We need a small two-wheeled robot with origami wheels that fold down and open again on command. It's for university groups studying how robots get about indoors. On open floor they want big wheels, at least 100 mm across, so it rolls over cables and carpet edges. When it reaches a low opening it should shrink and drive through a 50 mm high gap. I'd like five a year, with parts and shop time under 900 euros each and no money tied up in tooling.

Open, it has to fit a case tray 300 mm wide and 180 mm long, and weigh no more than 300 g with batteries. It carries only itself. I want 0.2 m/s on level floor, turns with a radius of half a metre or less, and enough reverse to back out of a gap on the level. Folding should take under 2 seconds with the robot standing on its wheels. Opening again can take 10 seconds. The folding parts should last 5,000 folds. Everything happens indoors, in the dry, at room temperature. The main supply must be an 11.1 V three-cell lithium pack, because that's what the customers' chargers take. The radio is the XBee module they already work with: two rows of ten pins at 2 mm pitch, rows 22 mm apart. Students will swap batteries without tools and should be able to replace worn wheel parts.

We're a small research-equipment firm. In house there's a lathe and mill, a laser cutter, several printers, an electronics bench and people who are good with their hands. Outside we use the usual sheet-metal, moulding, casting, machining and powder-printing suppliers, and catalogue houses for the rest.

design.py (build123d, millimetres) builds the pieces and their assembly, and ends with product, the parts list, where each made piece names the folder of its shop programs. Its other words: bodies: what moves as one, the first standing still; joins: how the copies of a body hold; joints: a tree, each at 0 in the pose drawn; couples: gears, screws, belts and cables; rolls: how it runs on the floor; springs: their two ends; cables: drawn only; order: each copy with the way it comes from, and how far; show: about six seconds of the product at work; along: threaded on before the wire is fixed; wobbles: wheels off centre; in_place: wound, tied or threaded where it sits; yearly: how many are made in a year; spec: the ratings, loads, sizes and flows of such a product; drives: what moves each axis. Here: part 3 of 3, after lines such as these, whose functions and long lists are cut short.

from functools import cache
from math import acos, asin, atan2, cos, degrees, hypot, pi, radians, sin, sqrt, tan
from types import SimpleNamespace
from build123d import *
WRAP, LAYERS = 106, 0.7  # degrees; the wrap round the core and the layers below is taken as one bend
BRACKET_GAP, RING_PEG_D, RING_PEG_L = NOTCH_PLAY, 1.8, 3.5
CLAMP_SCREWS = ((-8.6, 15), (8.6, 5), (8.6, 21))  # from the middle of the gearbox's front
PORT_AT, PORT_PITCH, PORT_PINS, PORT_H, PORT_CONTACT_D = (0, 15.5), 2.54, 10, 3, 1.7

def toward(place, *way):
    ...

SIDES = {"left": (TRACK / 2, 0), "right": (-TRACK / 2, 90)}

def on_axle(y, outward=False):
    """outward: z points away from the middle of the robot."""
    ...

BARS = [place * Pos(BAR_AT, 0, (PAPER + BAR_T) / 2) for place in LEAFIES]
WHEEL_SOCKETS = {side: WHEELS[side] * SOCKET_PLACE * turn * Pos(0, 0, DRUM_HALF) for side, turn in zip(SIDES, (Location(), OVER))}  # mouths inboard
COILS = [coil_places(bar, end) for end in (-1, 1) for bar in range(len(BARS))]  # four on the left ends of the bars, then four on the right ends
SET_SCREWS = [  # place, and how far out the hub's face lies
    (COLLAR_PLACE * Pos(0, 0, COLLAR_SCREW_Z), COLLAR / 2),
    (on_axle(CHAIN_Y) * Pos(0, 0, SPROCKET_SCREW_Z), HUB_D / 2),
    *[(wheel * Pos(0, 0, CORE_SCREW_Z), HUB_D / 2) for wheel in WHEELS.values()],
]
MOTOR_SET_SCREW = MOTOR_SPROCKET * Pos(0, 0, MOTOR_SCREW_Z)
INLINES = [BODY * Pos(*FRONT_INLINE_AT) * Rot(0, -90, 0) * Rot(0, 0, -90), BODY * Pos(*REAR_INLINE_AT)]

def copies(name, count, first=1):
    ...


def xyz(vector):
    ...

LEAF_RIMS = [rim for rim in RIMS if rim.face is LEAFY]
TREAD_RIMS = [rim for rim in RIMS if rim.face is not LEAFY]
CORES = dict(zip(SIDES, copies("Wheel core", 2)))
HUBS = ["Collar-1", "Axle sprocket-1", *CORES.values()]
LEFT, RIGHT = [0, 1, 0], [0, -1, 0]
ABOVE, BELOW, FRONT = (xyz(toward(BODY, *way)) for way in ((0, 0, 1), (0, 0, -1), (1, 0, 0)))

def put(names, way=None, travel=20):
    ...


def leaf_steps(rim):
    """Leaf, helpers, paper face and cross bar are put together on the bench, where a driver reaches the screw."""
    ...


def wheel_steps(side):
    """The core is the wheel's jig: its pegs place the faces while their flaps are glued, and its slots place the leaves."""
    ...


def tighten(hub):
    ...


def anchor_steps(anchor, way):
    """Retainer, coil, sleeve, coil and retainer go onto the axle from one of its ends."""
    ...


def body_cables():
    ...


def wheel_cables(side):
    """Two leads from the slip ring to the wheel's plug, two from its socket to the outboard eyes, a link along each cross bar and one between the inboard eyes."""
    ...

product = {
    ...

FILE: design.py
    # Power rail, 11.1 V, 4.2 A at most on a full pack: three-cell pack, adapter lead between two in-line plugs, solder pads, 5 A fuse,
    #   high-side MOSFET Q4, which conducts only while the main switch is on
    #   motor, 0.2 A stalled: H-bridge U5, which drives it ahead or back, load plug ways 1 and 2, red and black leads
    #   left and right coils, four in series, 1.7 to 2 A a wheel: MOSFETs Q2 and Q3, ways 3 to 6, slip ring, leads along the axle, wheel plug
    #   the controller gives that current for 1.25 s, when the coils have shortened, and then holds the fold at 5.5 % duty, 0.1 A
    #   whatever it does, a shunt, a 22 s filter and comparator U4 end the full current within 1.7 s and chop it to a mean of 0.13 A;
    #   holding stays under that limit, so a wheel that has just opened can fold again
    # Logic rail, 7.4 V, 0.1 A: two-cell pack, logic plug, 0.5 A fuse, main switch; 5 V for the controller and 3.3 V for the radio
    #   with the switch off both rails are dead: the motor stops and the leaves open the wheels. There are no brakes or encoders
    "cables": [*body_cables(), *wheel_cables("left"), *wheel_cables("right")],
    "order": [
        *[{"group": f"bearing {n}", "steps": [
            put(f"Bearing block-{n}"), put([f"Bearing outer ring-{n}", f"Bearing inner ring-{n}"], way), put(f"Bearing sleeve-{n}", way),
        ]} for n, way in ((1, RIGHT), (2, LEFT))],
        {"group": "shaft", "steps": [
            put("Axle-1"),
            put("Rotor bush-1", LEFT, 130),
            put(["Slip ring stator-1", "Slip ring label-1", "Slip ring rotor-1"], RIGHT, 130),
            put(["Rotor set screw, thread lock-1", "Rotor set screw tip-1"], toward(on_axle(0), 1, 0, 0)),
            {"put": ["Lead sleeve-1"], "in_place": "wound"},
            put("@bearing 1", RIGHT, 100),
            put("@bearing 2", LEFT, 80),
        ]},
        *[{"group": hub, "steps": [put(hub), put(f"Insert-{n + 1}", toward(SET_SCREWS[n][0], 1, 0, 0))]} for n, hub in enumerate(HUBS)],
        {"group": "motor sprocket", "steps": [put("Motor sprocket-1"), put("Motor sprocket insert-1", toward(MOTOR_SET_SCREW, 1, 0, 0))]},
        {"group": "motor", "steps": [
            put("Motor clamp-1"), put(["Gearmotor-1", "Gearbox-1", "Gearmotor shaft-1"], LEFT, 40), put(copies("Motor screw, thread lock", 2), RIGHT),
        ]},
        # A tread isn't pushed on: it is moulded onto its bar or round its stiffener
        *[{"group": rim.parts[0], "steps": [put(rim.parts[0]), put(rim.parts[1], toward(rim.place, 0, 0, 1))]} for rim in LEAF_RIMS],
        *[{"group": rim.leaf, "steps": leaf_steps(rim)} for rim in LEAF_RIMS],
        *[{"group": rim.parts[0], "steps": [put(rim.parts[1]), put(rim.parts[0], toward(rim.place, 1, 0, 0))]} for rim in TREAD_RIMS],
        *[{"group": f"{side} wheel", "steps": wheel_steps(side)} for side in SIDES],
        {"group": "board", "steps": [
            put("Control board-1"),
            put([*copies("Radio socket", 2), "Load header-1", "Logic header-1"], ABOVE),
            put(["Port strip-1", *copies("Port contact", PORT_PINS)], ABOVE),
        ]},
        put("Frame plate-1"),
        put("Tail plate-1", BELOW),
        put("@shaft", FRONT, 50),
        put(copies("Block screw", 4), BELOW),
        {"put": ["Ring bracket-1"], "path": [[0, RING_PEG_L + 1, 0], xyz(Vector(ABOVE) * 30)]},
        put(copies("Bracket screw", 2), BELOW),
        put("Battery holder-1", ABOVE, 30),
        put(copies("Post", 4), ABOVE),
        put(copies("Post screw", 4), BELOW),
        put([*copies("Warning sign", 2), *copies("Warning sign field", 2)], ABOVE),
        put("@Collar-1", LEFT, 70),
        put("@Axle sprocket-1", RIGHT, 90),
        put("@motor", ABOVE),
        put(copies("Clamp screw", len(CLAMP_SCREWS)), BELOW),
        put("@motor sprocket", RIGHT),
        *[tighten(hub) for hub in ("Collar-1", "Axle sprocket-1")],
        put("Motor set screw, thread lock-1", toward(MOTOR_SET_SCREW, 1, 0, 0), 8),
        {"put": ["Chain-1"], "in_place": "wound"},  # laid round both sprockets and snapped shut
        put("@board", ABOVE, 30),
        put(copies("Top post", 4), ABOVE),
        put(["Radio module-1", "Radio antenna-1"], ABOVE),
        put("Logic pack-1", -Vector(FRONT), 45),
        put("Power pack pad-1", ABOVE, 30),
        put(["Power pack-1", "Power pack end tape-1"], ABOVE, 30),
        put("Inline socket-1", ABOVE, 30),
        put("Inline plug-1", toward(INLINES[0], 0, 0, 1), 5),
        put("Inline socket-2", ABOVE, 30),
        put(["Inline plug-2", "Load plug-1", "Logic plug-1", "Balance plug-1"], ABOVE),
        *anchor_steps(0, LEFT), put("@left wheel", LEFT, 60), tighten(CORES["left"]), *anchor_steps(1, LEFT),
        *anchor_steps(3, RIGHT), put("@right wheel", RIGHT, 60), tighten(CORES["right"]), *anchor_steps(2, RIGHT),
        *[put(f"Wheel plug-{n + 1}", toward(socket, 0, 0, 1), 5) for n, socket in enumerate(WHEEL_SOCKETS.values())],
        *[put(f"Rim pin-{i + 1}", toward(c.rim_eye, 0, 0, -1 if i < len(BARS) else 1), 10) for i, c in enumerate(COILS)],
    ],
    "show": [
        {"move": {"axle": 180}, "seconds": 1.5},
        {"move": {"left fold": WRAP, "right fold": WRAP}, "seconds": 1},
        {"move": {"axle": 540}, "seconds": 2, "steady": True},
        {"move": {"left fold": 0, "right fold": 0}, "seconds": 1.5},
        {"move": {"axle": 720}, "seconds": 1},
    ],
    "spec": {"grams": 260, "volts": 11.1},
}
